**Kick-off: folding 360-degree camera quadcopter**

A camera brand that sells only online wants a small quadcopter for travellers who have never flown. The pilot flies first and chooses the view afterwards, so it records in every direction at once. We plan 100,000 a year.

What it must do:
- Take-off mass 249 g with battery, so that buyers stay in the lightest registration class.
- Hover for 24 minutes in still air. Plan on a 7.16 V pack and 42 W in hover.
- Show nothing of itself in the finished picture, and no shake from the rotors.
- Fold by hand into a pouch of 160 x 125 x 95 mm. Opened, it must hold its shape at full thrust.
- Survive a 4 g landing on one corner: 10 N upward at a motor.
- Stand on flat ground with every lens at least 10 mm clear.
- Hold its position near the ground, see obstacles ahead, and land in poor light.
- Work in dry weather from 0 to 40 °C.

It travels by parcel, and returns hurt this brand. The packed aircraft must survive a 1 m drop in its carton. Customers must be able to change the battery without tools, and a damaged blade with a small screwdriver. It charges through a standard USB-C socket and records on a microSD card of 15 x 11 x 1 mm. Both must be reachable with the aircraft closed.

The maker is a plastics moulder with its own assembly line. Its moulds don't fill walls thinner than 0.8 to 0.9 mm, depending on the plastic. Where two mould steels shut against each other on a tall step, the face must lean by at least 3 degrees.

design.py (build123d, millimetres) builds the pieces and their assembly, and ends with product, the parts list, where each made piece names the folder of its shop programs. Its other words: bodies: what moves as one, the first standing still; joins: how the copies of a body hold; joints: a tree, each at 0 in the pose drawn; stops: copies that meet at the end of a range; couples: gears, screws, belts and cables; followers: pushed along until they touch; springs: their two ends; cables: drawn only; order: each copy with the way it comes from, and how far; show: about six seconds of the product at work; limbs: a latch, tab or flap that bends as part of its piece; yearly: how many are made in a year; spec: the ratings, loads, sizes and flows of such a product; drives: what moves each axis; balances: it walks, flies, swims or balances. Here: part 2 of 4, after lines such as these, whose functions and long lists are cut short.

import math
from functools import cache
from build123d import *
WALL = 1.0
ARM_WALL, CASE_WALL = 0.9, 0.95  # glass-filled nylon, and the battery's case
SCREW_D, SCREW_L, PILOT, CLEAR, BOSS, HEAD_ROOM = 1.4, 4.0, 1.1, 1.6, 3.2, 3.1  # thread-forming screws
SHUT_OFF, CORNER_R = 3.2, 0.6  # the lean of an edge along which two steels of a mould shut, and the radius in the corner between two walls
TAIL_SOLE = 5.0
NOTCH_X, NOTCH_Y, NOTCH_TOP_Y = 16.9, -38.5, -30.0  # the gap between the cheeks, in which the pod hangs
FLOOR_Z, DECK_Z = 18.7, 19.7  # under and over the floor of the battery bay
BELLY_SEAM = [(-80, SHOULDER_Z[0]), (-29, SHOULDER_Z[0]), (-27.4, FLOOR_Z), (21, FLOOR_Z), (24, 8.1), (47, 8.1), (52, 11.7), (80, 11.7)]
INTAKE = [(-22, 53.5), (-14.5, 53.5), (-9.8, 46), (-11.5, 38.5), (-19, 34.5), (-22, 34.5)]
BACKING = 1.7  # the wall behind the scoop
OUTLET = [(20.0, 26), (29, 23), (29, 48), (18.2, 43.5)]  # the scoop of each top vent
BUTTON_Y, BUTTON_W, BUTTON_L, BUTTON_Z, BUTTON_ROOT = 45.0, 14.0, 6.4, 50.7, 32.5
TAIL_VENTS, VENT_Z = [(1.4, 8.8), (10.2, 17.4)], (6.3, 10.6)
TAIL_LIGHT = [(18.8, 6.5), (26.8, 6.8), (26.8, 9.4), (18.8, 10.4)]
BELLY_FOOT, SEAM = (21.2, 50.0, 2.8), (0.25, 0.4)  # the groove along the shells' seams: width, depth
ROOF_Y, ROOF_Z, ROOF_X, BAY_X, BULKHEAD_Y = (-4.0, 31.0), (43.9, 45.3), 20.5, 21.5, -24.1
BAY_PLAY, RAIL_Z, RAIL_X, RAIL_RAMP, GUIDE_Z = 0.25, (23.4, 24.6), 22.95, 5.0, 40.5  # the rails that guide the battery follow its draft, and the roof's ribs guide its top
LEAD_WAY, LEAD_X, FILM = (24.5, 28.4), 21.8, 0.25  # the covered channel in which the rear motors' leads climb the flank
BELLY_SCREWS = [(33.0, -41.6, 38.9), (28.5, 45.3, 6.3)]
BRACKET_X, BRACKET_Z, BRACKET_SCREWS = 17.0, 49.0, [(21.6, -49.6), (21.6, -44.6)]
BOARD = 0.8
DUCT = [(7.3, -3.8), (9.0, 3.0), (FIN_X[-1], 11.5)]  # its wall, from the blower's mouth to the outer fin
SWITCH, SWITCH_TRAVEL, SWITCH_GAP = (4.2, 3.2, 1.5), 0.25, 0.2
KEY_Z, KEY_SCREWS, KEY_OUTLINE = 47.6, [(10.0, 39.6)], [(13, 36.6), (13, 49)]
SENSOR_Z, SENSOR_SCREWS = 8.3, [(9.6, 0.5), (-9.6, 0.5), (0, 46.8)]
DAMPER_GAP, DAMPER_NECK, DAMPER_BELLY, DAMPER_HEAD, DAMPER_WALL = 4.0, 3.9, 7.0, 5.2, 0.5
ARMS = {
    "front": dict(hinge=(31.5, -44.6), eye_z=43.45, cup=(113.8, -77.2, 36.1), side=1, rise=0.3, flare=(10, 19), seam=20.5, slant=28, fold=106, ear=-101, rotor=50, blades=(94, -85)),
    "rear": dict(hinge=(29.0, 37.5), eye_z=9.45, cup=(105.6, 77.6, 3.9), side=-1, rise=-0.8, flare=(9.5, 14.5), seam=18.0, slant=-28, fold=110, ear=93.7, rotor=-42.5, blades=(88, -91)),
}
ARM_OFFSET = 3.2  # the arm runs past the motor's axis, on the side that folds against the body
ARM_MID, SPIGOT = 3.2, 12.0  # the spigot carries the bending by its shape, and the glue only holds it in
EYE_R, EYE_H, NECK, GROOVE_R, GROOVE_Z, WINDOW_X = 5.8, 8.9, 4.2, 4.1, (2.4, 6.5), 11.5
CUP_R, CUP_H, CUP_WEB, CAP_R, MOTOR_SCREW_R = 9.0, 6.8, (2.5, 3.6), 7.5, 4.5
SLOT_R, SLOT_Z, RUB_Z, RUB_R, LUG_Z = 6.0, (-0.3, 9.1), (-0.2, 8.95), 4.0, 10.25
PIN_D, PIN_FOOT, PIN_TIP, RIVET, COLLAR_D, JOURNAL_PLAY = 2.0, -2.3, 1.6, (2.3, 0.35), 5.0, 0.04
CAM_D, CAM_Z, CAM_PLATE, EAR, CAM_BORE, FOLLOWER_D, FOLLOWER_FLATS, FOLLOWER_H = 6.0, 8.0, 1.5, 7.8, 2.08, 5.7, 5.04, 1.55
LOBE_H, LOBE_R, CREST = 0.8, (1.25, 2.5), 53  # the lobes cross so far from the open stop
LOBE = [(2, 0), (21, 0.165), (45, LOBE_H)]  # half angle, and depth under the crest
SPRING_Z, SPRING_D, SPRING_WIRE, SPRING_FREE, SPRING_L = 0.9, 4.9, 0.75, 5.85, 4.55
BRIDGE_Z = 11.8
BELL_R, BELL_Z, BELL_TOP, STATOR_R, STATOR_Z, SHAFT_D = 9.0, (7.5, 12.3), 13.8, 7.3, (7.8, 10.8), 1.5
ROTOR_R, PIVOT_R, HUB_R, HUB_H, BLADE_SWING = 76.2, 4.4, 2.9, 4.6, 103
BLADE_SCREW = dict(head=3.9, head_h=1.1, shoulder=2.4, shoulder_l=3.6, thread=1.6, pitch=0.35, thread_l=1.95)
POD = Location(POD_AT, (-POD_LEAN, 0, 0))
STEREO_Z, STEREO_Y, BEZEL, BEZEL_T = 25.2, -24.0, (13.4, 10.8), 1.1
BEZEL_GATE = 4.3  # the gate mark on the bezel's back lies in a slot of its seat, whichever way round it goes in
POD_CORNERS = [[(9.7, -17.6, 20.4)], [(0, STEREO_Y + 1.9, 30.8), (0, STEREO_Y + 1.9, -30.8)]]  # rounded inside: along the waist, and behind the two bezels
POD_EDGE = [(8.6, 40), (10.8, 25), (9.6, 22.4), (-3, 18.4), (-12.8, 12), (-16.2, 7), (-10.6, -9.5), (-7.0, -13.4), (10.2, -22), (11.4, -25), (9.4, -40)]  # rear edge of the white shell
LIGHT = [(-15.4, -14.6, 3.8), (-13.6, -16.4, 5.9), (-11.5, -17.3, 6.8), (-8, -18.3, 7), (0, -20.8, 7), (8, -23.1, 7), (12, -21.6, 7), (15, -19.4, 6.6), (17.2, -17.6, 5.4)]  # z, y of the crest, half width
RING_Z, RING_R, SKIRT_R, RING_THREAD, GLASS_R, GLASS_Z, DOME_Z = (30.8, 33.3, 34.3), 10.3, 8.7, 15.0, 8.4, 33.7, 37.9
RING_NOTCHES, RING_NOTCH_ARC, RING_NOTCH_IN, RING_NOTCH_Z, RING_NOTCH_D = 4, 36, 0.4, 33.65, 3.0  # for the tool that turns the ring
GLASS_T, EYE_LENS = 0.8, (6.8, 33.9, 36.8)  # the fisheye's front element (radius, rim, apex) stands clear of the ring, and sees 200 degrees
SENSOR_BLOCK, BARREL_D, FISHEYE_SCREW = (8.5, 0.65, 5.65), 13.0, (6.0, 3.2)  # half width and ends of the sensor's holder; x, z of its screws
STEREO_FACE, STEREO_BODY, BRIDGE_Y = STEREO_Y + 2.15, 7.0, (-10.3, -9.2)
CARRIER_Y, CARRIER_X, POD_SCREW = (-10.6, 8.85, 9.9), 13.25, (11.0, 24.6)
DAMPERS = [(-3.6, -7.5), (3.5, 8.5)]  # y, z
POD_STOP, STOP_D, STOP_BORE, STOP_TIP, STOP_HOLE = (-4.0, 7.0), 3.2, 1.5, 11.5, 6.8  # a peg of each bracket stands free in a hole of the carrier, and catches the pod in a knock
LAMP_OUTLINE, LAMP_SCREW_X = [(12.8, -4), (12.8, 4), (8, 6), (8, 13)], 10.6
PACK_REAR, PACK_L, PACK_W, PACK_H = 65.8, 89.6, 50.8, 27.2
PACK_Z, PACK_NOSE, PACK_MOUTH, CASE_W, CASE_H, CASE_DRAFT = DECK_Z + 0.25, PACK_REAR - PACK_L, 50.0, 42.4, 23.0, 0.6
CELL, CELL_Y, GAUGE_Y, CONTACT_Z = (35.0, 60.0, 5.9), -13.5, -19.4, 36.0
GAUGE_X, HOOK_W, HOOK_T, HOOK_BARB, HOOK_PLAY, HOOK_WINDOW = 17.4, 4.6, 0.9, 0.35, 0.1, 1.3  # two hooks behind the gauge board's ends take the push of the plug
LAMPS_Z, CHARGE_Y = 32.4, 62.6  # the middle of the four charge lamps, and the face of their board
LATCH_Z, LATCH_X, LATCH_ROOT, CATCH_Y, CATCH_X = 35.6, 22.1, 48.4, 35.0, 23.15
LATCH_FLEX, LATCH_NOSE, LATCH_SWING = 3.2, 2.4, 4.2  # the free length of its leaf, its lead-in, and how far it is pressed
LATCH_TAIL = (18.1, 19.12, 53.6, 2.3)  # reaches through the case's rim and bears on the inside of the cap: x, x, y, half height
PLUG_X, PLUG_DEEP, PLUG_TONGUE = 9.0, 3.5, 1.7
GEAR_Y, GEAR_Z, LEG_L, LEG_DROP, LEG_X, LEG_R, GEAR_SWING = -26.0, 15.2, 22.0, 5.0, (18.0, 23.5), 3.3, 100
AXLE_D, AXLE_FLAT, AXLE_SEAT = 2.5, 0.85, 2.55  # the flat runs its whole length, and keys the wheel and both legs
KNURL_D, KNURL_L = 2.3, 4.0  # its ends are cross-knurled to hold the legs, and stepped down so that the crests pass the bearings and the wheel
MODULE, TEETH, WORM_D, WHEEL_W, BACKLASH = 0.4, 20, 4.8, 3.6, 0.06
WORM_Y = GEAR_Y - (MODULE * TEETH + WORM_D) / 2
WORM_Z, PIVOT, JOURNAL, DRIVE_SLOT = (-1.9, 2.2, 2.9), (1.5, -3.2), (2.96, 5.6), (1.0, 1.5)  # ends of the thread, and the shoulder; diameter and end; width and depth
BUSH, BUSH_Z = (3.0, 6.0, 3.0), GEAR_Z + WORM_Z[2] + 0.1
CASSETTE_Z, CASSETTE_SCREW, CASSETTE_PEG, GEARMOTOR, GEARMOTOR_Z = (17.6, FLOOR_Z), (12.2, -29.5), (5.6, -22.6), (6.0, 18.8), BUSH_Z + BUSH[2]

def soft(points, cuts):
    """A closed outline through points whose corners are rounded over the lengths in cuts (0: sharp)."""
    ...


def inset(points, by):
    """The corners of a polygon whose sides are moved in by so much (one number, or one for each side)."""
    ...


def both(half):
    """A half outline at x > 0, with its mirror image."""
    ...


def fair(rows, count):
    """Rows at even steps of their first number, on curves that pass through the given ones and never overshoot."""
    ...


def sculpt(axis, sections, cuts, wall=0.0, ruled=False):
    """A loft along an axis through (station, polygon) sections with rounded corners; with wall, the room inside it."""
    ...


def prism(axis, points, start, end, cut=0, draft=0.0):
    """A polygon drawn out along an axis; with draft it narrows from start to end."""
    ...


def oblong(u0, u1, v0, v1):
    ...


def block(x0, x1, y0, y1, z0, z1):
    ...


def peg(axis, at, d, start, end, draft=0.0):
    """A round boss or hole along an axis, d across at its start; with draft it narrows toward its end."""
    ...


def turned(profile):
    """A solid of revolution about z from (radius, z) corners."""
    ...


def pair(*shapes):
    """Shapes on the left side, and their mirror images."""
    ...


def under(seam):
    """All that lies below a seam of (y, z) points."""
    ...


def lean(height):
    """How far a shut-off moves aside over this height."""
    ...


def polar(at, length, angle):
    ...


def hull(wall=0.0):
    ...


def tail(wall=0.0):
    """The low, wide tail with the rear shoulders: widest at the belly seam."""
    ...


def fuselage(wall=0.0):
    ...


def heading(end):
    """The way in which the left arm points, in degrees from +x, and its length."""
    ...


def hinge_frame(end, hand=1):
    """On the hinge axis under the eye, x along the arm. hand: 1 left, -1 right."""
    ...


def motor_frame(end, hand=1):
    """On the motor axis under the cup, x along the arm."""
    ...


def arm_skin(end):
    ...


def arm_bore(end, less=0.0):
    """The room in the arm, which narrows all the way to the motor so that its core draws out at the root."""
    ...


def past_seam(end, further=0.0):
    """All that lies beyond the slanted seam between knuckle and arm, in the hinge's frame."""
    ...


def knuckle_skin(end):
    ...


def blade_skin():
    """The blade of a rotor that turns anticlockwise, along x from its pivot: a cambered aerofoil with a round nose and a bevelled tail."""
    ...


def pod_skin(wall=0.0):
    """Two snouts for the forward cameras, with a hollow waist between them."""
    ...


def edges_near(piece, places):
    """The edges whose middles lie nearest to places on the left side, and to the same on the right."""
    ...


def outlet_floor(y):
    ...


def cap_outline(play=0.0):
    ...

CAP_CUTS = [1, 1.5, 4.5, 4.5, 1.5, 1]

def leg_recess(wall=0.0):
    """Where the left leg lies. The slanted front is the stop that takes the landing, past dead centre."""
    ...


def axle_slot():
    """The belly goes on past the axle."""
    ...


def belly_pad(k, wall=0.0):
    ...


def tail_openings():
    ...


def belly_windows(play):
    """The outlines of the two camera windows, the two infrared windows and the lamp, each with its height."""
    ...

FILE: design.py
@cache
def make_belly_shell():
    with BuildPart() as room:
        add([fuselage(WALL), belly_pad(0, WALL), belly_pad(1, WALL)])
        add([*pair(leg_recess(WALL + 0.35)), block(-22, 22, 12, 50, 0, TAIL_SOLE + 1.35 * WALL).cut(belly_pad(1, WALL)),
             block(-19, 19, -24, 24, 0, 9).cut(hull(WALL + 0.35), belly_pad(0, WALL), belly_pad(1, WALL)), *pair(block(19, 30, -5, 18, 9, 22).cut(hull(WALL + 0.15)))], mode=Mode.SUBTRACT)
        add(pair(*(peg("z", (x, y), 5.4, z - 4, z + 1.8, 1) for x, y, z in BELLY_SCREWS)), mode=Mode.SUBTRACT)
        add(prism("z", oblong(-DUCT[-1][0], DUCT[-1][0], 9.3, 10.5), 4, SENSOR_Z - 0.2, 0, 1), mode=Mode.SUBTRACT)  # keeps the cooling air from turning back
    with BuildPart() as shell:
        add([fuselage(), belly_pad(0), belly_pad(1)])
        add(under(BELLY_SEAM), mode=Mode.INTERSECT)
        add(pair(prism("z", oblong(BELLY_FOOT[0] - 2.4, BELLY_FOOT[0] + 2.4, BELLY_FOOT[1] - 3, BELLY_FOOT[1] + 2), TAIL_SOLE + 0.5, BELLY_FOOT[2], 0.9, 26)))
        add(room.part, mode=Mode.SUBTRACT)
        add([block(-NOTCH_X, NOTCH_X, -80, NOTCH_Y, 0, 80), *pair(leg_recess()), *tail_openings()], mode=Mode.SUBTRACT)
        add(axle_slot(), mode=Mode.SUBTRACT)
        for x, y, z in BELLY_SCREWS:
            add(pair(peg("z", (x, y), HEAD_ROOM, z - 3, z), peg("z", (x, y), CLEAR, z - 1, z + 2), peg("z", (x, y), BOSS + 0.1, z + 0.9, z + 3)), mode=Mode.SUBTRACT)
        add([Solid.extrude(Pos(0, 0, z - 1) * f, (0, 0, 1.5)) for f, z in belly_windows(0.05)], mode=Mode.SUBTRACT)
        add([Solid.extrude(Pos(0, 0, z) * f, (0, 0, 3)) for f, z in belly_windows(-0.7)], mode=Mode.SUBTRACT)
    return shell.part


@cache
def shoulder_cap_skin(wall=0.0):
    cuts = [0, 4.5, 4, 3, 0]
    base = inset([(22, 23.6), (34.2, 27.6), (34.8, 37), (33.2, 48.2), (22, 50.2)], wall)
    crown = inset([(22, 32), (31.6, 32), (32, 38), (31, 45), (22, 44)], wall * 0.6)
    rings = [soft([(x, y, DECK_Z - wall) for x, y in base], cuts), soft([(x, y, DECK_Z + 2.2 - 0.3 * wall) for x, y in inset(base, 0.25)], cuts),
             soft([(x, y, 24.6 + 0.7 * (31.6 - x) - 1.25 * wall) for x, y in crown], [c * 0.6 for c in cuts])]
    return Solid.make_loft(rings, True)


@cache
def make_shoulder_cap_left():
    with BuildPart() as cap:
        add(shoulder_cap_skin())
        add([shoulder_cap_skin(WALL), hull(-0.03), block(0, 23.7, 0, 60, 0, 50)], mode=Mode.SUBTRACT)
    return cap.part


def make_shoulder_cap_right():
    return mirror(make_shoulder_cap_left(), Plane.YZ)


def make_power_button():
    with BuildPart() as button:
        with BuildSketch(Plane.XY.offset(BUTTON_Z)):
            with Locations((0, BUTTON_Y)):
                SlotOverall(BUTTON_W, BUTTON_L)
        extrude(amount=6, taper=1)
        add(hull(0.1), mode=Mode.INTERSECT)
        with BuildSketch(Plane.XY.offset(BUTTON_Z)):  # the leaf that it springs on
            with Locations((0, (BUTTON_ROOT + BUTTON_Y) / 2)):
                SlotCenterToCenter(BUTTON_Y - BUTTON_ROOT, 3.4, rotation=90)
        extrude(amount=WALL)
        add([peg("z", (0, BUTTON_ROOT), 1.3, BUTTON_Z, BUTTON_Z + 2.6), peg("z", (0, BUTTON_Y), 1.8, BUTTON_Z + 0.5, KEY_Z + BOARD + SWITCH[2] + SWITCH_GAP)])
    return button.part


@cache
def make_intake_grille_left():
    with BuildPart() as grille:
        add(prism("x", inset(INTAKE, [-1.0, -1.2, -1.2, -1.2, -1.2, -0.8]), 20, 32, 2.5) & hull(BACKING))
        add(hull(BACKING + WALL + 0.1), mode=Mode.SUBTRACT)
        with BuildSketch(Plane.YZ.offset(20)):
            with Locations(*[(-17.2 + 0.8 * (1 < k < 6), 37.5 + 2.3 * k) for k in range(7)]):
                SlotOverall(7.6, 1.2)
        extrude(amount=12, mode=Mode.SUBTRACT)
    return grille.part


def make_intake_grille_right():
    return mirror(make_intake_grille_left(), Plane.YZ)


def outlet_frame(hand):
    """Behind the open side of a top vent, x along it and z across it."""
    (x0, y0), (x1, y1) = inset(OUTLET, [0, 0, 0, 0.19])[0], inset(OUTLET, [0, 0, 0, 0.19])[3]
    along = Vector(hand * (x1 - x0), y1 - y0, outlet_floor(y1) - outlet_floor(y0))
    y = (y0 + y1) / 2
    return Location(Plane((hand * ((x0 + x1) / 2 - 0.4 - WALL / 2), y, outlet_floor(y)), along, Vector(y1 - y0, hand * (x0 - x1), 0)))


def make_outlet_grille():
    with BuildPart() as grille:
        with BuildSketch():
            Polygon((-8.6, -0.9), (8.6, -0.9), (8.6, 3.22), (-8.6, 4.52), align=None)
            with Locations((0, 1.4)):
                with GridLocations(2.6, 1, 6, 1):
                    Rectangle(1.3, 2.2, mode=Mode.SUBTRACT)
        extrude(amount=WALL / 2, both=True)
    return grille.part


MESH_T, MESH_SIZE, MESH_HOLE = 0.3, (35.6, 4.8), 0.9
MESH_HOLES = [(hand * ((a + b) / 2 + 1.4 * (i - 2 + 0.5 * (j == 0))), 1.2 * j) for hand in (1, -1) for a, b in TAIL_VENTS for j in (-1, 0, 1) for i in range(5 - (j == 0))]


def make_tail_mesh():
    with BuildPart() as mesh:
        with BuildSketch():
            RectangleRounded(*MESH_SIZE, 0.5)
            with Locations(*MESH_HOLES):
                Circle(MESH_HOLE / 2, mode=Mode.SUBTRACT)
        extrude(amount=MESH_T)
    return mesh.part


@cache
def make_tail_light_left():
    with BuildPart() as lens:
        add(prism("y", TAIL_LIGHT, 48.6, 60, 0.8) & tail(-0.6))
        add(tail(WALL), mode=Mode.SUBTRACT)
    return lens.part


def make_tail_light_right():
    return mirror(make_tail_light_left(), Plane.YZ)


def lead_cover_frame(hand):
    """On the two ribs of the channel, which lean with their draft."""
    z = (RAIL_Z[1] + ROOF_Z[0]) / 2 - 0.6
    return Pos(hand * (LEAD_X + (z - FLOOR_Z) * math.tan(math.radians(0.55))), sum(LEAD_WAY) / 2 + 0.1, z) * Rot(0, -hand * 89.45, 0)


COVER = (17.0, 6.0)


def make_lead_cover():
    """Self-adhesive film."""
    with BuildPart() as cover:
        with BuildSketch():
            RectangleRounded(*COVER, 1)
        extrude(amount=FILM)
    return cover.part


def make_window(across, long=None):
    """Cut glass, 0.5 thick."""
    with BuildPart() as window:
        with BuildSketch():
            SlotOverall(long, across) if long else Circle(across / 2)
        extrude(amount=0.5)
    return window.part


# ---------------------------------------------------------------- arms, hinges and rotors

def handed(shape, hand):
    return shape if hand > 0 else mirror(shape, Plane.XZ)


MOTOR_SCREWS = [polar((0, 0), MOTOR_SCREW_R, a) for a in (0, 120, 240)]


@cache
def make_arm(end, hand=1):
    """The tapered tube with the motor's cup, about the motor's axis."""
    if hand < 0:
        return handed(make_arm(end), hand)
    side = ARMS[end]["side"]
    with BuildPart() as arm:
        add(arm_skin(end) & (motor_frame(end).inverse() * hinge_frame(end) * past_seam(end, 0.03)))
        with BuildSketch(Plane.XZ) as cup:
            Polygon((0, 0), (CUP_R - 0.15, 0), (CUP_R, ARM_MID), (CUP_R - 0.08, CUP_H), (0, CUP_H), align=None)
            fillet(cup.vertices().group_by(Axis.Y)[0].sort_by(Axis.X)[-1], 0.7)
        revolve(axis=Axis.Z)
        if end == "front":  # the pad that lies against the body when folded
            add(prism("y", oblong(-25.4, -19.6, ARM_MID - 2.8, ARM_MID + 2.8), side * (ARM_OFFSET + 3.4), side * (ARM_OFFSET + 5.0), 1.2, 20))
        else:  # the foot
            foot = [soft([(x, y, z) for x, y in inset(oblong(7.7, 11.2, -2.9, 2.9), less)], 1.2 - less / 2) for z, less in ((-3.55, 0.9), (-2.7, 0.25), (ARM_MID, 0), (ARM_MID + 1.0, 0.7))]
            add(Rot(0, 0, 32) * Solid.make_loft(foot, True))
        add(arm_bore(end), mode=Mode.SUBTRACT)
        add([peg("z", (0, 0), 2 * (CUP_R - 1), CUP_H, CUP_WEB[1], 1), peg("z", (0, 0), 13, 0, CUP_WEB[0]), peg("z", (0, 0), 2 * CAP_R + 0.1, -1, ARM_WALL)], mode=Mode.SUBTRACT)
        with BuildSketch(Plane.XY.offset(CUP_WEB[0])):
            Circle(2.05)
            with Locations(*MOTOR_SCREWS):
                Circle(0.9)
        extrude(amount=CUP_WEB[1] - CUP_WEB[0], mode=Mode.SUBTRACT)
    return arm.part


def double_flat(d, across):
    """The follower's outline: it fits two ways, and both are right."""
    with BuildSketch() as outline:
        Circle(d / 2)
        Rectangle(d + 1, across, mode=Mode.INTERSECT)
    return outline.sketch


def follower_turn(end):
    """The angle of the follower's lobes in the left knuckle."""
    arm = ARMS[end]
    return arm["ear"] - heading(end)[0] - arm["side"] * CREST


def knuckle_groove(end):
    side = ARMS[end]["side"]
    room = prism("y", oblong(-8, WINDOW_X + 0.1, GROOVE_Z[0] - 0.1, GROOVE_Z[1] + 0.1), 7 * side, 1.2 * side, 0.6, 1)
    return room.cut(peg("z", (0, 0), 2 * GROOVE_R, 0, EYE_H))


@cache
def spigot(end):
    """It has the whole section of the tube's bore, in the hinge's frame."""
    return (hinge_frame(end).inverse() * motor_frame(end) * arm_bore(end, 0.05) & past_seam(end, -0.6)).cut(past_seam(end, SPIGOT))


@cache
def knuckle_bore(end):
    """The way from the window into the arm, for a core that draws out through the spigot."""
    tip, root = (spigot(end) & past_seam(end, SPIGOT - 0.3)).bounding_box(), (spigot(end).cut(past_seam(end, -0.3))).bounding_box()
    (start, stop), roof, floor = ARMS[end]["flare"], tip.max.Z - 1.2, root.min.Z + 1.15
    rows = [(4.6, 1.9, 1.9), (start + 2, 2.0, 1.3), (stop + 1, 2.05, floor + 0.2), (tip.max.X + 1, 2.2, floor - 0.3)]
    return sculpt("x", [(x, oblong(-half, half, low, roof - 0.01 * (tip.max.X - x))) for x, half, low in rows], [1.6] * 4, ruled=True)


@cache
def make_knuckle(end, hand=1, reamed=True):
    """The root of an arm, about its hinge: the eye with its cable groove, and the spigot for the tube. Its two journals are reamed in line."""
    if hand < 0:
        return handed(make_knuckle(end, 1, reamed), hand)
    stock = 0 if reamed else 0.2
    with BuildPart() as knuckle:
        add([knuckle_skin(end).cut(past_seam(end, -0.03)), spigot(end)])
        with BuildSketch(Plane.XZ):
            Polygon((0, RUB_Z[0]), (RUB_R, RUB_Z[0]), (RUB_R + 0.3, 0), (EYE_R - 0.4, 0), (EYE_R - 0.08, 0.35), (EYE_R, EYE_H / 2), (EYE_R - 0.08, EYE_H - 0.35), (EYE_R - 0.4, EYE_H),
                    (RUB_R + 0.3, EYE_H), (RUB_R, RUB_Z[1]), (0, RUB_Z[1]), align=None)
        revolve(axis=Axis.Z)
        add([knuckle_groove(end), knuckle_bore(end)], mode=Mode.SUBTRACT)
        extrude(Pos(0, 0, SPRING_Z) * Rot(0, 0, follower_turn(end)) * double_flat(FOLLOWER_D, FOLLOWER_FLATS), amount=CAM_Z - SPRING_Z, taper=-0.5, mode=Mode.SUBTRACT)  # keys the follower
        bore = (CAM_D - stock) / 2
        add(turned([(0, -1), ((COLLAR_D - stock) / 2, -1), ((COLLAR_D - stock) / 2, CAM_Z - 0.85), (bore, CAM_Z - 0.55), (bore, 10), (0, 10)]), mode=Mode.SUBTRACT)
    return knuckle.part


def make_motor_cap():
    with BuildPart() as cap:
        Cylinder(CAP_R, ARM_WALL, align=(Align.CENTER, Align.CENTER, Align.MIN))
        chamfer(cap.edges().sort_by(Axis.Z)[0], 0.2)
    return cap.part

def lobes(z, way):
    """Two cam lobes with helical flanks, standing on z: steep at the foot, and flatter toward the crest."""
    def level(half, depth):
        at = lambda r, a: (*polar((0, 0), r, a), z + way * (LOBE_H - depth))
        inner, outer = LOBE_R
        return Wire([Edge.make_line(at(inner, -half), at(outer, -half)), Edge.make_three_point_arc(at(outer, -half), at(outer, 0), at(outer, half)),
                     Edge.make_line(at(outer, half), at(inner, half)), Edge.make_three_point_arc(at(inner, half), at(inner, 0), at(inner, -half))])
    crown, foot = (Solid.make_loft([level(*(u + (v - u) * k / 4 for u, v in zip(a, b))) for k in range(5)]) for a, b in zip(LOBE, LOBE[1:]))
    lobe = foot.fuse(crown)
    return [lobe, lobe.rotate(Axis.Z, 180)]


def cam_plate():
    with BuildSketch() as plate:
        Circle(CAM_D / 2 + 0.05)
        with Locations((EAR / 2, 0)):
            SlotCenterToCenter(EAR, CLEAR + 3)
    return plate.sketch


def make_hinge_cam():
    """Fixed to the frame by its ear; its barrel is the arm's upper journal."""
    with BuildPart() as cam:
        extrude(Pos(0, 0, LUG_Z) * cam_plate(), amount=CAM_PLATE)
        add([peg("z", (0, 0), CAM_D - JOURNAL_PLAY, CAM_Z, LUG_Z), *lobes(CAM_Z, -1)])
        add([peg("z", (0, 0), PIN_TIP + 0.05, 0, 20), peg("z", (EAR, 0), CLEAR, 0, 20)], mode=Mode.SUBTRACT)
    return cam.part


def make_cam_follower():
    with BuildPart() as follower:
        extrude(double_flat(FOLLOWER_D, FOLLOWER_FLATS), amount=FOLLOWER_H)
        add(lobes(FOLLOWER_H, 1))
        add(peg("z", (0, 0), CAM_BORE, -1, 4), mode=Mode.SUBTRACT)
    return follower.part


def pin_profile(riveted=True, stock=0.0):
    """The collar is the spring's seat and the arm's lower journal; the cam is riveted against the shoulder."""
    r, tip, collar, top = PIN_D / 2, PIN_TIP / 2, (COLLAR_D - JOURNAL_PLAY) / 2 + stock, LUG_Z + CAM_PLATE
    plain = top + RIVET[1] * (RIVET[0] / PIN_TIP) ** 2
    end = [(tip, top), (RIVET[0] / 2, top), (RIVET[0] / 2, top + RIVET[1]), (0, top + RIVET[1])] if riveted else [(tip, plain), (0, plain)]
    return [(0, PIN_FOOT), (r - 0.3, PIN_FOOT), (r, PIN_FOOT + 0.4), (r, RUB_Z[0]), (collar - 0.15, RUB_Z[0]), (collar, RUB_Z[0] + 0.15), (collar, SPRING_Z), (r, SPRING_Z), (r, CAM_Z), (tip, CAM_Z), *end]


def make_hinge_pin(riveted=True):
    with BuildPart() as pin:
        with BuildSketch(Plane.XZ):
            Polygon(*pin_profile(riveted), align=None)
        revolve(axis=Axis.Z)
    return pin.part


def make_tube(outer, inner, low, high):
    with BuildPart() as tube:
        with BuildSketch(Plane.XY.offset(low)):
            Circle(outer / 2)
            Circle(inner / 2, mode=Mode.SUBTRACT)
        extrude(amount=high - low)
    return tube.part


def make_hinge_spring():
    return make_tube(SPRING_D, SPRING_D - 2 * SPRING_WIRE, 0, SPRING_L)


def make_motor_base():
    with BuildPart() as base:
        add(turned([(1.5, CUP_WEB[0] + 0.3), (2, CUP_WEB[0] + 0.3), (2, CUP_WEB[1]), (6.2, CUP_WEB[1]), (6.2, 5.7), (2.9, 5.7), (2.9, STATOR_Z[0]), (2.5, STATOR_Z[0]), (2.5, 11.4),
                    (2, 11.4), (2, 9.4), (1.5, 9.4), (1.5, 7), (2, 7), (2, 5), (1.5, 5)]))
        add([peg("z", p, 1.6, 0, 6) for p in MOTOR_SCREWS], mode=Mode.SUBTRACT)
    return base.part


def make_motor_core():
    with BuildPart() as core:
        with BuildSketch(Plane.XY.offset(STATOR_Z[0])):
            Circle(STATOR_R)
            Circle(STATOR_R - 0.6, mode=Mode.SUBTRACT)
            with PolarLocations(STATOR_R, 12, 15):
                Rectangle(2, 0.8, mode=Mode.SUBTRACT)
            with PolarLocations(5.1, 12):
                Rectangle(3.8, 0.9)
            Circle(3.7)
            Circle(2.5, mode=Mode.SUBTRACT)
        extrude(amount=STATOR_Z[1] - STATOR_Z[0])
    return core.part


def make_motor_winding():
    middle = sum(STATOR_Z) / 2
    with BuildPart() as winding:
        for k in range(12):
            with BuildSketch(Plane.YZ.rotated((0, 0, 30 * k)).offset(3.9)):
                with Locations((0, middle)):
                    RectangleRounded(1.96, 4.6, 0.9)
                    Rectangle(0.9, STATOR_Z[1] - STATOR_Z[0], mode=Mode.SUBTRACT)
            extrude(amount=2.6)
        add(make_tube(9.6, 8.4, middle - 2.7, middle - 1.9))
    return winding.part


def make_motor_top():
    with BuildPart() as top:
        add(turned([(7.5, BRIDGE_Z), (8.5, BRIDGE_Z), (8.5, BELL_Z[1]), (BELL_R, BELL_Z[1]), (BELL_R, BELL_TOP - 0.6), (BELL_R - 0.6, BELL_TOP), (7.5, BELL_TOP)]))
        with BuildSketch(Plane.XY.offset(BRIDGE_Z)):
            Rectangle(16, 5.4)
            Circle(8, mode=Mode.INTERSECT)
            Circle(SHAFT_D / 2, mode=Mode.SUBTRACT)
            with Locations((PIVOT_R, 0), (-PIVOT_R, 0)):
                Circle(BLADE_SCREW["thread"] / 2, mode=Mode.SUBTRACT)
        extrude(amount=BELL_TOP - BRIDGE_Z)
    return top.part


def make_motor_shaft():
    r = SHAFT_D / 2
    with BuildPart() as shaft:
        add(turned([(0, 4.1), (1.2, 4.1), (1.2, 4.95), (r, 4.95), (r, 11.45), (1.2, 11.45), (1.2, BRIDGE_Z), (r, BRIDGE_Z), (r, BELL_TOP), (0, BELL_TOP)]))
    return shaft.part


@cache
def make_blade(hand=1):
    """hand 1 turns anticlockwise, seen from above."""
    if hand < 0:
        return handed(make_blade(), hand)
    with BuildPart() as blade:
        add(blade_skin())
        tip = ROTOR_R - PIVOT_R
        add(prism("z", [(0, -15), (tip - 12, -15), (tip - 8, -6.5), (tip - 0.1, -3.0), (tip - 0.1, 3.1), (tip - 8, 5.5), (tip - 12, 15), (0, 15)], -5, 10, [0, 0, 0, 1.4, 1.4, 0, 0, 0]), mode=Mode.INTERSECT)
        with BuildSketch(Plane.XZ):
            Polygon((0, 0.05), (HUB_R - 0.05, 0.05), (HUB_R, 2.7), (HUB_R - 0.05, HUB_H - 0.3), (HUB_R - 0.35, HUB_H), (0, HUB_H), align=None)
        revolve(axis=Axis.Z)
        add([peg("z", (0, 0), BLADE_SCREW["shoulder"] + 0.2, 0, HUB_H), peg("z", (0, 0), BLADE_SCREW["head"] + 0.3, BLADE_SCREW["shoulder_l"] - 0.12, HUB_H)], mode=Mode.SUBTRACT)
    return blade.part


CROSS = [(a * c - b * s, a * s + b * c) for c, s in ((1, 0), (0, 1), (-1, 0), (0, -1)) for a, b in ((0.95, -0.22), (0.95, 0.22), (0.22, 0.22))]


def blade_screw_profile():
    s = BLADE_SCREW
    top, neck = s["shoulder_l"] + s["head_h"], (s["thread"] - 0.65 * s["pitch"]) / 2
    return [(0, -s["thread_l"]), (s["thread"] / 2, -s["thread_l"]), (s["thread"] / 2, -s["pitch"]), (neck, -s["pitch"]), (neck, 0), (s["shoulder"] / 2, 0), (s["shoulder"] / 2, s["shoulder_l"]),
            (s["head"] / 2, s["shoulder_l"]), (s["head"] / 2, top - 0.25), (s["head"] / 2 - 0.25, top), (0, top)]


def make_blade_screw():
    """A shoulder screw: it is drawn tight on the motor and leaves the blade free."""
    with BuildPart() as screw:
        add(turned(blade_screw_profile()))
        with BuildSketch(Plane.XY.offset(BLADE_SCREW["shoulder_l"] + BLADE_SCREW["head_h"])):
            Polygon(*CROSS, align=None)
        extrude(amount=-0.8, mode=Mode.SUBTRACT)
    return screw.part


# ---------------------------------------------------------------- camera pod

def up_and_down(*shapes):
    return [s for shape in shapes for s in (shape, shape.mirror(Plane.XY))]


def bezel_outline(play=0.0):
    return inset(oblong(-BEZEL[0] / 2, BEZEL[0] / 2, -BEZEL[1] / 2, BEZEL[1] / 2), -play)


def behind_pod_edge():
    (top, _), (bottom, _) = POD_EDGE[0], POD_EDGE[-1]
    return prism("x", [*POD_EDGE, (bottom, -50), (30, -50), (30, 50), (top, 50)], -40, 40, [0, 1, 1, 4, 3, 2, 2, 3, 1, 1, 0, 0, 0, 0, 0])


def lens_slots():
    """Open to the rear, for the fisheyes."""
    with BuildSketch(Plane.XY.offset(-36)) as lenses:
        Circle(SKIRT_R + 0.25)
        Polygon((-SKIRT_R - 0.25, 0), (SKIRT_R + 0.25, 0), (SKIRT_R + 0.25 + lean(16), 16), (-SKIRT_R - 0.25 - lean(16), 16), align=None)
    return up_and_down(Solid.extrude(lenses.sketch.faces()[0], (0, 0, 7)))


@cache
def make_pod_front():
    x, z = POD_SCREW
    with BuildPart() as room:
        add(pod_skin(WALL))
        add(up_and_down(*pair(prism("y", oblong(x - 1.9, 17, z - 1.9, z + 1.9), -20, CARRIER_Y[1], 1.4, 0.6))), mode=Mode.SUBTRACT)
    with BuildPart() as shell:
        add(pod_skin())
        add([room.part, behind_pod_edge()], mode=Mode.SUBTRACT)
        add(lens_slots(), mode=Mode.SUBTRACT)
        add(up_and_down(Pos(0, 0, STEREO_Z) * prism("y", bezel_outline(0.05), STEREO_Y - 1, STEREO_Y + WALL, 4.6), peg("y", (0, STEREO_Z), 5.8, STEREO_Y, STEREO_Y + 3)), mode=Mode.SUBTRACT)
        add(up_and_down(prism("y", oblong(-BEZEL_GATE - 1, BEZEL_GATE + 1, STEREO_Z - 1, STEREO_Z + 1), STEREO_Y, STEREO_Y + 3, 0.9)), mode=Mode.SUBTRACT)
        add(prism("y", oblong(-4.6, 4.6, -10.5, 12.5), -26, -10, 2), mode=Mode.SUBTRACT)  # behind the light
        add(up_and_down(*pair(peg("y", POD_SCREW, PILOT, CARRIER_Y[1] - 3.6, CARRIER_Y[1] + 1))), mode=Mode.SUBTRACT)
        for places in POD_CORNERS:
            fillet(edges_near(shell, places), WALL / 2)
    return shell.part


@cache
def light_skin(wall=0.0):
    rows = fair(LIGHT, 19)[2:-2] if wall else fair(LIGHT, 19)
    return sculpt("z", [(z, both([(half - 2.2, y), (half - 0.4, y + 1.5), (half, y + 9)])) for z, y, half in rows], [1.0, 0.7, 0, 0, 0.7, 1.0], wall)


def make_front_light():
    with BuildPart() as light:
        add(light_skin())
        add([light_skin(WALL + 0.05), pod_skin()], mode=Mode.SUBTRACT)
    return light.part


def make_camera_bezel():
    with BuildPart() as bezel:
        add(prism("z", bezel_outline(), 0, BEZEL_T, 4.6))
        with BuildSketch(Plane.XY.offset(BEZEL_T)):
            RegularPolygon(3.6, 8)
        extrude(amount=0.25)
        add(peg("z", (0, 0), 5.5, -1, 2), mode=Mode.SUBTRACT)
    return bezel.part


def make_small_camera(base, barrel, length):
    """A square sensor body below z = 0, and its lens barrel above."""
    with BuildPart() as camera:
        Box(base, base, 1.6, align=(Align.CENTER, Align.CENTER, Align.MAX))
        add(turned([(0, 0), (barrel / 2, 0), (barrel / 2, length - 0.3), (barrel / 2 - 0.3, length), (1.3, length), (1.0, length - 0.4), (0, length - 0.1)]))
    return camera.part


def make_fisheye():
    half, low, high = SENSOR_BLOCK
    r, (lens, rim, apex), seat = BARREL_D / 2, EYE_LENS, RING_Z[0]
    with BuildPart() as camera:
        add(block(-half, half, -half, half, low, high))
        with BuildSketch(Plane.XZ):
            with BuildLine():
                Polyline((0, apex), (0, high), (r, high), (r, 25), (8.5, 27.5), (8.5, seat), (8.2, seat), (8.2, seat - 0.4), (RING_THREAD / 2, seat - 0.4), (RING_THREAD / 2, GLASS_Z - 0.2), (lens, GLASS_Z - 0.2), (lens, rim))
                TangentArc((0, apex), (lens, rim), tangent=(1, 0))
            make_face()
        revolve(axis=Axis.Z)
        add(pair(peg("y", FISHEYE_SCREW, 1.6, half, half - 3.4)), mode=Mode.SUBTRACT)
    return camera.part


RING_PROFILE = [(RING_THREAD / 2, RING_Z[0]), (SKIRT_R, RING_Z[0]), (SKIRT_R, RING_Z[1]), (RING_R, RING_Z[1]), (RING_R, RING_Z[1] + 0.6), (GLASS_R + 0.5, RING_Z[2]),
                (GLASS_R + 0.05, RING_Z[2]), (GLASS_R + 0.05, GLASS_Z), (RING_THREAD / 2, GLASS_Z)]


def make_lens_ring():
    """Screws onto the fisheye, M15 x 0.5."""
    with BuildPart() as ring:
        with BuildSketch(Plane.XZ):
            Polygon(*RING_PROFILE, align=None)
        revolve(axis=Axis.Z)
        with BuildSketch(Plane.XY.offset(RING_NOTCH_Z)):
            with PolarLocations(0, RING_NOTCHES):
                SlotArc(CenterArc((0, 0), RING_R - RING_NOTCH_IN + RING_NOTCH_D / 2, -RING_NOTCH_ARC / 2, RING_NOTCH_ARC, mode=Mode.PRIVATE), RING_NOTCH_D)
        extrude(amount=1, mode=Mode.SUBTRACT)
    return ring.part


def make_lens_glass():
    with BuildPart() as glass:
        with BuildSketch(Plane.XZ):
            with BuildLine():
                Polyline((0, DOME_Z), (0, DOME_Z - GLASS_T))
                TangentArc((0, DOME_Z - GLASS_T), (GLASS_R - 0.7, GLASS_Z), tangent=(1, 0))
                Polyline((GLASS_R - 0.7, GLASS_Z), (GLASS_R, GLASS_Z), (GLASS_R, RING_Z[2] - 0.1))
                TangentArc((0, DOME_Z), (GLASS_R, RING_Z[2] - 0.1), tangent=(1, 0))
            make_face()
        revolve(axis=Axis.Z)
    return glass.part


def make_lens_seal():
    """O-ring 15.2 x 0.5, squeezed to 0.4 in the fisheye's groove; the ring stops on the land round it."""
    with BuildPart() as seal:
        with Locations((0, 0, RING_Z[0] - 0.2)):
            Torus(RING_THREAD / 2 + 0.35, 0.25)
    return seal.part


def carrier_wall_x(y):
    return CARRIER_X - (y - CARRIER_Y[0]) * math.tan(math.radians(1.5))


POST_Y = BRIDGE_Y[1]  # the stereo bridge and the pod board are screwed to two posts
CARRIER_SIDE = [(CARRIER_Y[0], -7.5), (CARRIER_Y[0], 7.5), (-4, 14), (CARRIER_Y[1] + 0.5, 19), (CARRIER_Y[1] + 0.5, -19), (-4, -12)]


def bridge_notches():
    """In the carrier's walls, for the ears of the stereo bridge."""
    return pair(prism("y", oblong(LAMP_SCREW_X, CARRIER_X + 1, -2.25, 2.25), POST_Y, CARRIER_Y[0] - 0.2, 0, -2))


def make_carrier(drilled=True):
    """Holds the two fisheyes on one axis, and gives their heat to the air behind the pod."""
    front, inside, back = CARRIER_Y
    quarter = [(12.7, 16), (12.7, 26), (11.4, 30.2), (8.8, 31.2), (8.8, 33.1)]
    with BuildPart() as carrier:
        add(prism("y", both([(x, -z) for x, z in quarter[::-1]] + quarter), inside, back, 0.6))
        wall = [(CARRIER_X, front), (carrier_wall_x(inside + 0.5), inside + 0.5), (carrier_wall_x(inside + 0.5) - 1.15, inside + 0.5), (CARRIER_X - 1.05, front)]
        add(pair(prism("z", wall, -20, 20) & prism("x", CARRIER_SIDE, 0, 20), prism("y", oblong(LAMP_SCREW_X - 2.2, 12.68, -2.2, 2.2), inside + 0.5, POST_Y, [1.5, 0, 0, 1.5], 1)))
        half, low, high = SENSOR_BLOCK
        add([prism("y", oblong(-8, 8, -high, high), inside + 0.3, half, 0.6, 2), prism("y", oblong(-7, 7, -low, low), half + 0.1, half - 2, 0, 1.5)])  # the seat and the shoulder of both sensors
        for z, r, half in ((12, BARREL_D / 2 + 0.15, 9), (22, BARREL_D / 2 + 0.02, 8.2), (31.5, SKIRT_R + 0.2, 8.75)):  # cradles for the barrels, and the collar behind each ring
            rib = prism("y", oblong(-half, half, z - 0.85, z + 0.85), inside + 0.5, 2.5 if r < 8 else 4.5, 0, 2)
            add(up_and_down(rib.cut(peg("z", (0, 0), 2 * r, 0, 40))))
        add(up_and_down(prism("z", both([(3, back + 0.9), (8, back - 0.1), (8, inside + 0.3)]), 29.5, 33.1, 0)))
        fins = [prism("y", oblong(x - 0.65, x + 0.65, 14, top), back - 0.1, back + 1.9, 0.4, 4) for x, top in ((0, 28.5), (3.8, 28.5), (-3.8, 28.5), (7.6, 29), (-7.6, 29))]
        add(up_and_down(*fins))
        add(up_and_down(peg("z", (0, 0), 2 * SKIRT_R + 0.4, RING_Z[0] - 0.6, 40) & block(-10, 10, 0, SKIRT_R + 0.2, 0, 40)), mode=Mode.SUBTRACT)
        add(prism("y", oblong(-8, 8, -10, -7.4), inside - 1, back + 1, 1), mode=Mode.SUBTRACT)  # the flat cables leave here
        add(bridge_notches(), mode=Mode.SUBTRACT)
        if drilled:
            add([*(peg("x", p, DAMPER_NECK + 0.1, -20, 20) for p in DAMPERS), peg("x", POD_STOP, STOP_HOLE, -20, 20)], mode=Mode.SUBTRACT)
            add([*up_and_down(*pair(peg("y", POD_SCREW, CLEAR, 0, 20), peg("y", FISHEYE_SCREW, 1.8, 0, 20))), *pair(peg("y", (LAMP_SCREW_X, 0), 1.6, POST_Y, POST_Y + 4))], mode=Mode.SUBTRACT)
    return carrier.part


BRIDGE_KNEES = [(BRIDGE_Y[1], 15.6), (STEREO_FACE + 2.7, 20.4)]  # y, z of its back


def make_stereo_bridge(drilled=True):
    """Carries both forward cameras, clear of the shell, each in a pocket."""
    (y0, z0), (y1, z1), t, seat = *BRIDGE_KNEES, BRIDGE_Y[1] - BRIDGE_Y[0], STEREO_BODY / 2 + 0.05
    half = [(y0, z0), (y1, z1 + 1), (y1, z1 + 2), (y1 - t, z1 + 2), (y1 - t, z1 + 0.2), (y0 - t, z0 - 0.8)]
    with BuildPart() as bridge:
        add(prism("x", half + [(y, -z) for y, z in half[::-1]], -3, 3))
        add(prism("y", oblong(-LAMP_SCREW_X - 2.2, LAMP_SCREW_X + 2.2, -2.1, 2.1), POST_Y, BRIDGE_Y[0] - 0.1, 0.8, 2))
        add(pair(prism("y", oblong(LAMP_SCREW_X - 2, LAMP_SCREW_X + 2.1, -2.0, 2.0), BRIDGE_Y[0], CARRIER_Y[0], 0.8, 2)))
        add(up_and_down(Pos(0, 0, STEREO_Z) * prism("y", oblong(-seat - 1.1, seat + 1.1, -seat - 0.2, seat + 1.1), y1, y1 - t - 0.7, 1.0, 2)))
        add(up_and_down(Pos(0, 0, STEREO_Z) * prism("y", oblong(-seat, seat, -seat - 0.5, seat), y1 - t, y1 - t - 1, 0, -2)), mode=Mode.SUBTRACT)
        if drilled:
            add(pair(peg("y", (LAMP_SCREW_X, 0), 1.7, POST_Y, CARRIER_Y[0])), mode=Mode.SUBTRACT)
    return bridge.part


def damper_outline(wall=0.0):
    """The bellows between the two necks; with wall, the room inside it."""
    r, end, belly = DAMPER_NECK / 2 - wall, DAMPER_GAP / 2, DAMPER_BELLY / 2 - wall
    half = [(belly, 0.6 - 0.4 * wall), (belly - 0.35 + 0.4 * wall, 1.1 - 0.9 * wall), (r, end - 0.6 - 0.8 * wall)]
    if wall:
        return half + [(r, end + 3)]
    head = DAMPER_HEAD / 2
    return half + [(r, end - 0.5), (head, end - 0.5), (head, end), (r, end), (r, end + 1), (head, end + 1), (head, end + 1.4), (r, end + 1.9)]


def damper_solid(wall=0.0):
    half = damper_outline(wall)
    half.append((0, half[-1][1]))
    return turned([(x, -z) for x, z in half[::-1]] + half)


def make_damper():
    """A hollow bellows, with a neck between a shoulder and a pull-through head at each end."""
    with BuildPart() as damper:
        add(damper_solid())
        add(damper_solid(DAMPER_WALL), mode=Mode.SUBTRACT)
    return damper.part


def on_bracket(at):
    """Where a place (y, z) of the pod lies in the body."""
    p = (POD * Pos(0, *at)).position
    return p.Y, p.Z


def stop_bore():
    return peg("x", on_bracket(POD_STOP), STOP_BORE, BRACKET_X + ARM_WALL, STOP_TIP, 1)


@cache
def make_pod_bracket_left():
    """Closes the inner side of the cheek, and carries two dampers and the pod's stop."""
    outline = [(-56.6, 53.0), (-48, 56.6), (-36, 60.8), (-34.6, 60.8), (-34.6, 21.5), (-39, 21.5), (-47, 29.5), (-54.2, 39.4)]
    with BuildPart() as bracket:
        add(prism("x", outline, BRACKET_X, BRACKET_X + ARM_WALL, 1.5))
        y0, y1 = BRACKET_SCREWS[0][1] - 2.3, BRACKET_SCREWS[1][1] + 2.3
        add(prism("x", oblong(y0, y1, BRACKET_Z - 0.04, BRACKET_Z + 1.14), BRACKET_X + 0.5, 23.6, 0, 0.6))
        with BuildSketch(Plane.XY.offset(BRACKET_Z - 1)):
            with Locations(*[(x + 2, y) for x, y in BRACKET_SCREWS]):
                SlotCenterToCenter(4, CLEAR)
        extrude(amount=3, mode=Mode.SUBTRACT)
        add(peg("x", on_bracket(POD_STOP), STOP_D, BRACKET_X, STOP_TIP, 1))
        add([*(peg("x", on_bracket(p), DAMPER_NECK + 0.1, 10, BRACKET_X + 1) for p in DAMPERS), stop_bore()], mode=Mode.SUBTRACT)
    return bracket.part


def make_pod_bracket_right():
    return mirror(make_pod_bracket_left(), Plane.YZ)


# ---------------------------------------------------------------- landing gear

def leg_outline(less=0.0, under=0.0):
    return inset([(-LEG_R, LEG_R), (LEG_L - 2.2, LEG_R), (LEG_L + 0.3 - 0.55 * under, -LEG_DROP - 0.2 + 1.8 * under), (8, -LEG_R + under), (-LEG_R, -LEG_R + under)], less)


def axle_section(more=0.0, d=AXLE_D):
    """Round, with its flat toward +x."""
    with BuildSketch() as section:
        Circle(d / 2 + more)
        with Locations((AXLE_FLAT + more, 0)):
            Rectangle(AXLE_D, AXLE_D, align=(Align.MIN, Align.CENTER), mode=Mode.SUBTRACT)
    return section.sketch.face()


AXLE_END = LEG_X[0] + 3.8
ALONG_AXLE = Rot(0, 90, 0)  # the flat faces down while the legs are stowed, away from every load


def leg_pockets():
    """Set back beyond the hub and cored from the hidden side, and the blind seat in which the axle stops."""
    inner, outer = LEG_X
    pockets = [prism("x", oblong(y0, y1, -2.0, LEG_R - 1.1), inner, outer - 1.9, 0.5, 1) for y0, y1 in ((5.6, 11.4), (12.4, LEG_L - 4))]
    seat = ALONG_AXLE * Pos(0, 0, inner) * Solid.extrude(axle_section(-0.01, KNURL_D), (0, 0, AXLE_END - inner))
    return [*pockets, prism("x", oblong(4.2, 30, -10, 10), inner - 1, inner + 1.2, 0, 3), seat, peg("x", (0, 0), KNURL_D + 0.5, inner, inner + 0.3, 45)]


@cache
def make_leg_left():
    """Stowed, about its axle."""
    inner, outer = LEG_X
    with BuildPart() as leg:
        rings = [soft([(x, *p) for p in leg_outline(less, under)], [2.9 - less, 1.4 - less, 2.4 - less, 3, 2.9 - less]) for x, less, under in ((inner, 0, 0), (inner + 3.2, 0.06, 0), (outer - 0.5, 0.15, 1.8), (outer, 0.6, 2.2))]
        add(Solid.make_loft(rings, True))
        add(block(0, 30, -10, 0, -10, 10).cut(peg("x", (0, 0), 2 * LEG_R + 0.01, inner, 30, 0.8)), mode=Mode.SUBTRACT)  # the hub is round
        for pocket in leg_pockets():
            add(pocket, mode=Mode.SUBTRACT)
    return leg.part


def make_leg_right():
    return mirror(make_leg_left(), Plane.YZ)


def axle_profile():
    r, step, point = KNURL_D / 2, AXLE_END - KNURL_L, 0.2
    half = [(AXLE_D / 2, step - point), (r, step), (r, AXLE_END - point), (r - point, AXLE_END), (0, AXLE_END)]
    return [(x, -z) for x, z in half[::-1]] + half


def make_axle():
    with BuildPart() as axle:
        add(turned(axle_profile()))
        add(block(AXLE_FLAT, AXLE_D, -AXLE_D, AXLE_D, -AXLE_END, AXLE_END), mode=Mode.SUBTRACT)
    return axle.part


LEAD_ANGLE, WHEEL_PLAY = math.degrees(math.atan(MODULE / WORM_D)), 0.01


def make_worm_wheel():
    """Brass, with whole teeth at the worm's lead angle."""
    pitch, pressure = MODULE * TEETH / 2, math.radians(20)
    base = pitch * math.cos(pressure)
    involute = lambda r: math.tan(a := math.acos(min(base / r, 1))) - a
    half = lambda r: math.degrees((math.pi * MODULE / 2 - BACKLASH) / (2 * pitch) + involute(pitch) - involute(r))
    radii = [pitch - 1.25 * MODULE, base, pitch, pitch + MODULE]
    twist = math.degrees(WHEEL_W * MODULE / WORM_D / pitch)
    with BuildSketch() as teeth:
        with BuildLine():
            for k in range(TEETH):
                flank = lambda way, turn=k: [polar((0, 0), r, 360 * turn / TEETH + way * half(r) - twist / 2) for r in radii]
                rise, fall = flank(-1), flank(1)
                Line(rise[0], rise[1])
                ThreePointArc(*rise[1:])
                Line(rise[3], fall[3])
                ThreePointArc(*fall[1:])
                Polyline(fall[1], fall[0], flank(-1, k + 1)[0])
        make_face()
    with BuildPart() as wheel:
        add(Pos(0, 0, -WHEEL_W / 2) * Solid.extrude_linear_with_rotation(teeth.sketch.face(), (0, 0, 0), (0, 0, WHEEL_W), twist))
        extrude(axle_section(WHEEL_PLAY), amount=WHEEL_W, both=True, mode=Mode.SUBTRACT)
    return wheel.part


WORM_LEAD, WORM_TIP, WORM_ROOT = math.pi * MODULE, WORM_D / 2 + MODULE, WORM_D / 2 - 1.2 * MODULE
WORM_GAP = WORM_LEAD / 2 - 2.4 * MODULE * math.tan(math.radians(20))  # width of the groove's floor
SHOULDER_R = WORM_ROOT - 0.07


def make_worm():
    """One right-hand start; its lead angle is under 5 degrees, so it holds the legs by itself.
    It runs on its own pivot and journal, and the gearmotor's tongue lies loose in its slot, so that the gearhead takes torque only."""
    flare = (WORM_TIP + 0.1 - WORM_ROOT) * math.tan(math.radians(20))
    section = Wire.make_polygon([(WORM_ROOT, 0, -WORM_GAP / 2), (WORM_TIP + 0.1, 0, -WORM_GAP / 2 - flare), (WORM_TIP + 0.1, 0, WORM_GAP / 2 + flare), (WORM_ROOT, 0, WORM_GAP / 2)])
    groove = Solid.sweep(Face(section), Wire([Edge.make_helix(WORM_LEAD, WORM_LEAD, WORM_ROOT)]), is_frenet=True)
    (low, high, shoulder), pivot, journal = WORM_Z, PIVOT[0] / 2, JOURNAL[0] / 2
    with BuildPart() as worm:
        add(Rot(0, 0, 45) * peg("z", (0, 0), 2 * WORM_TIP, low, high))
        for k in range(-2, 3):
            add(Pos(0, 0, k * WORM_LEAD) * groove, mode=Mode.SUBTRACT)
        add(turned([(0, PIVOT[1]), (pivot - 0.2, PIVOT[1]), (pivot, PIVOT[1] + 0.2), (pivot, high), (SHOULDER_R, high), (SHOULDER_R, shoulder), (journal, shoulder), (journal, JOURNAL[1]), (0, JOURNAL[1])]))
        add(block(-2, 2, -DRIVE_SLOT[0] / 2, DRIVE_SLOT[0] / 2, JOURNAL[1] - DRIVE_SLOT[1], JOURNAL[1]), mode=Mode.SUBTRACT)
    return worm.part


FOOT_Z, CHEEKS_X = (GEAR_Z + PIVOT[1] - 0.2, GEAR_Z + WORM_Z[0] - 0.05), (WHEEL_W / 2 + 0.15, 14.6)


def wheel_room():
    """Open below, for the wheel."""
    return prism("z", oblong(-CHEEKS_X[0] - 0.04, CHEEKS_X[0] + 0.04, WORM_Y + 1.75, GEAR_Y + 8), FOOT_Z[0] - 1, GEAR_Z + 4.0, 0, 0.55)


def worm_room():
    """The stepped bore for the worm, its bush and the gearmotor, and the thrust pad under the worm."""
    r, seat, floor = WORM_TIP + 0.07, BUSH[1] / 2 + 0.02, FOOT_Z[1]
    return Pos(0, WORM_Y, 0) * turned([(0, floor), (1.3, floor), (1.5, floor - 0.15), (r, floor - 0.15), (r + 0.05, BUSH_Z), (seat, BUSH_Z), (seat + 0.08, GEARMOTOR_Z + 5.7), (seat + 0.35, GEARMOTOR_Z + 6), (0, GEARMOTOR_Z + 6)])


def make_gear_cassette(drilled=True):
    """Holds the whole drive, and is pegged and screwed under the frame. The axle's four bearings are drilled in line."""
    low, high = CASSETTE_Z
    x, y = CASSETTE_SCREW
    with BuildPart() as cassette:
        with BuildSketch(Plane.XY.offset(low)):
            with Locations((0, GEAR_Y + 0.6)):
                Rectangle(32.2, 8.6)
            with Locations((x, y + 1.5), (-x, y + 1.5)):
                SlotCenterToCenter(3, 4, rotation=90)
            with Locations((x, y), (-x, y)):
                Circle(CLEAR / 2, mode=Mode.SUBTRACT)
        extrude(amount=high - low)
        add([peg("z", (0, WORM_Y), 8.2, low, GEARMOTOR_Z + 6, 0.55), peg("z", (0, WORM_Y), 8.2, low, FOOT_Z[0], 0.55), *pair(peg("z", CASSETTE_PEG, 1.5, high, high + 1.1, 3))])
        add(pair(*(prism("z", oblong(a, a + 1.5, front, GEAR_Y + 2.7), low + 0.4, GEAR_Z - 2.7, 0, 0.55) for a, front in zip(CHEEKS_X, (WORM_Y + 1, GEAR_Y - 2.7)))))
        add(prism("x", [(WORM_Y - 1.6, FOOT_Z[0]), (WORM_Y - 5, FOOT_Z[0] + 1.7), (WORM_Y - 5, 5), (WORM_Y - 1.6, 5)], -6, 6), mode=Mode.SUBTRACT)  # clears the belly
        add([wheel_room(), worm_room(), block(-CHEEKS_X[0] + 0.04, CHEEKS_X[0] - 0.04, WORM_Y + 4.3, GEAR_Y + 4.2, low, high + 1)], mode=Mode.SUBTRACT)
        if drilled:
            add([peg("x", (GEAR_Y, GEAR_Z), AXLE_SEAT, -20, 20), peg("z", (0, WORM_Y), PIVOT[0] + 0.05, 5, FOOT_Z[1])], mode=Mode.SUBTRACT)
    return cassette.part


def make_gearmotor():
    with BuildPart() as motor:
        add(turned([(1.01, 0), (GEARMOTOR[0] / 2, 0), (GEARMOTOR[0] / 2, GEARMOTOR[1]), (0, GEARMOTOR[1]), (0, 2), (1.01, 2)]))
    return motor.part


def make_gearmotor_shaft():
    """2 mm across, with a tongue at its end."""
    tip, side = GEAR_Z + JOURNAL[1] - DRIVE_SLOT[1] + 0.2 - GEARMOTOR_Z, DRIVE_SLOT[0] / 2 - 0.02
    with BuildPart() as shaft:
        add(peg("z", (0, 0), 2, 1.95, tip))
        add([block(-2, 2, way * side, way * 2, tip, -0.1) for way in (1, -1)], mode=Mode.SUBTRACT)
    return shaft.part


# ---------------------------------------------------------------- battery

CASE_MID = PACK_Z + CASE_H / 2
CASE_OUTLINE = oblong(-CASE_W / 2, CASE_W / 2, PACK_Z, PACK_Z + CASE_H)
BLADES_X = [2.0 * k - 7 for k in range(8)]  # two contacts each for plus and minus; the thermistor, the cells' tap and two for the gauge


def latch_seats():
    """Notches in the case's rim and in the cap's tongue, through which the latches' tails pass."""
    return pair(block(LATCH_TAIL[0] - 0.3, LATCH_X, LATCH_ROOT, PACK_MOUTH, LATCH_Z - LATCH_TAIL[3] - 0.1, LATCH_Z + LATCH_TAIL[3] + 0.1))


HOOK_X, HOOK_Y = GAUGE_X + HOOK_PLAY, GAUGE_Y + BOARD + HOOK_PLAY  # the root of each hook's barb

def hook_wedge():
    """The hooks and their windows narrow together from the case's nose."""
    return prism("y", oblong(-CASE_W, CASE_W, CASE_MID - HOOK_W / 2, CASE_MID + HOOK_W / 2), PACK_NOSE, CELL_Y, 0, SHUT_OFF)


def gauge_hooks():
    root, crest, tip = PACK_NOSE + WALL, GAUGE_X - HOOK_BARB, HOOK_Y + 1.7
    side = [(HOOK_X, root), (HOOK_X + HOOK_T + 0.06, root), (HOOK_X + HOOK_T, tip), (HOOK_X + 0.2, tip), (crest, HOOK_Y + 0.3), (crest, HOOK_Y), (HOOK_X, HOOK_Y)]
    return pair(prism("z", side, PACK_Z, PACK_Z + CASE_H) & hook_wedge())


def hook_windows():
    """Through the nose, under each barb."""
    inner = HOOK_X - HOOK_WINDOW
    side = [(inner, PACK_NOSE), (HOOK_X + 0.05, PACK_NOSE), (HOOK_X, HOOK_Y), (inner + lean(HOOK_Y - PACK_NOSE), HOOK_Y)]
    return pair(prism("z", side, PACK_Z, PACK_Z + CASE_H) & hook_wedge())


def make_battery_case():
    with BuildPart() as case:
        add(prism("y", CASE_OUTLINE, PACK_MOUTH, PACK_NOSE, 4.2, CASE_DRAFT))
        fillet(case.faces().sort_by(Axis.Y)[0].edges(), CORNER_R + WALL)
        add(prism("y", inset(CASE_OUTLINE, CASE_WALL), PACK_MOUTH, PACK_NOSE + WALL, 3.6, CASE_DRAFT), mode=Mode.SUBTRACT)
        fillet(case.faces().filter_by(Plane.XZ).sort_by(Axis.Y)[1].edges(), CORNER_R)
        add(pair(*(prism("y", oblong(GAUGE_X - 1.2, GAUGE_X, CASE_MID + low, CASE_MID + high), PACK_NOSE + 0.5, GAUGE_Y, 0, 1) for low, high in ((-7, -3.4), (3.4, 7)))))  # the gauge board lies on these
        add(gauge_hooks())
        add([prism("y", oblong(-PLUG_X, PLUG_X, CONTACT_Z - 2.7, CONTACT_Z + 2.7), PACK_NOSE - 1, PACK_NOSE + 2, 0.3), *latch_seats(), *hook_windows()], mode=Mode.SUBTRACT)
    return case.part


@cache
def battery_cap_skin(wall=0.0):
    face = both([(11.6, 41.8), (12.2, 41.2), (12.2, 23.3)])
    middle = both([(13.9, PACK_Z + PACK_H - 0.15), (18.4, 43.2), (19.6, PACK_Z + 0.15)])
    rings = [(PACK_MOUTH - wall, inset(cap_outline(), wall), CAP_CUTS), (57.4 - 0.3 * wall, inset(middle, 1.15 * wall), CAP_CUTS), (PACK_REAR - wall, inset(face, 0.6 * wall), [0.3, 0.3, 0.8, 0.8, 0.3, 0.3])]
    return Solid.make_loft([soft([(x, y, z) for x, z in points], cuts) for y, points, cuts in rings], True)


GAUGE_LAMPS = [[(hand * x, LAMPS_Z + up * z) for x, z in ((5.9, 6.0), (9.4, 6.6), (7.4, 4.0))] for hand in (1, -1) for up in (1, -1)]


def make_battery_cap():
    with BuildPart() as cap:
        add(battery_cap_skin())
        add(battery_cap_skin(WALL), mode=Mode.SUBTRACT)
        # a rim that meets the case's mouth, with a tongue inside it
        ring = prism("y", inset(CASE_OUTLINE, -0.3), PACK_MOUTH, PACK_REAR, 4.2, -0.6).cut(prism("y", inset(CASE_OUTLINE, 2 * CASE_WALL + 0.1), PACK_MOUTH, PACK_REAR, 3, 0.6))
        add(ring & battery_cap_skin(WALL / 2) & block(-30, 30, PACK_MOUTH, 70, 0, 60))
        add(prism("y", inset(CASE_OUTLINE, CASE_WALL + 0.1), PACK_MOUTH - 1.5, PACK_MOUTH, 3.6).cut(prism("y", inset(CASE_OUTLINE, 2 * CASE_WALL + 0.1), PACK_MOUTH - 2, PACK_MOUTH, 3)))
        add([*latch_seats(), *(prism("y", inset(lamp, -0.05), PACK_REAR - 2, PACK_REAR + 1, 0.7) for lamp in GAUGE_LAMPS)], mode=Mode.SUBTRACT)
    return cap.part


def make_charge_lamps():
    """One light guide with four studs that show in the cap; the lamps' board lies on its two ribs."""
    face = PACK_REAR - WALL
    with BuildPart() as guide:
        add(prism("y", oblong(-10.5, 10.5, LAMPS_Z - 7.4, LAMPS_Z + 7.4), face - WALL, face, 1.5))
        add([prism("y", lamp, face, PACK_REAR + 0.1, 0.7) for lamp in GAUGE_LAMPS])
        add(pair(prism("y", oblong(3.6, 4.7, LAMPS_Z - 6.5, LAMPS_Z + 6.5), face - WALL, CHARGE_Y, 0, 1)))
    return guide.part


def latch_pocket():
    return prism("x", oblong(39.6, 43.8, -3.4, 3.4), LATCH_X, LATCH_X + 1.6, 1, 8)


def make_battery_latch():
    """For the left side, and turned over for the right: a leaf with a finger pad and a barb. Its root rocks on the case and its tail on the cap, so the weld only holds it on."""
    x, seat, nose, pad = LATCH_X, CASE_W / 2, CATCH_Y - LATCH_NOSE, LATCH_ROOT - LATCH_FLEX
    with BuildPart() as latch:
        add(prism("x", [(nose, -2.5), (37.6, -2.5), (38.6, -5), (PACK_MOUTH - 0.2, -5), (PACK_MOUTH - 0.2, 5), (38.6, 5), (37.6, 2.5), (nose, 2.5)], x, x + WALL))
        add(block(seat, x, LATCH_ROOT, PACK_MOUTH - 0.2, -5, 5))
        back, face, tip, half = LATCH_TAIL
        add([prism("x", oblong(LATCH_ROOT + 0.05, PACK_MOUTH - 0.2, -half, half), seat, face, 0, 1), block(back, face, LATCH_ROOT + 0.1, tip, 0.05 - half, half - 0.05)])
        add(prism("x", [(37.8, -2.8), (40, -5), (pad, -5), (pad, 5), (40, 5), (37.8, 2.8)], x + WALL, PACK_W / 2 - 0.5, 1.2, 12))
        add([prism("x", oblong(39.9, pad - 1, z - 0.55, z + 0.55), PACK_W / 2 - 0.6, PACK_W / 2, 0.4, 10) for z in (-2.8, 0, 2.8)])
        add(prism("z", [(x + WALL, nose), (CATCH_X + 0.45, CATCH_Y - 0.9), (CATCH_X + 0.45, CATCH_Y - 0.25), (x + WALL, CATCH_Y - 0.25)], -1.8, 1.8))
        add(latch_pocket(), mode=Mode.SUBTRACT)
    return latch.part
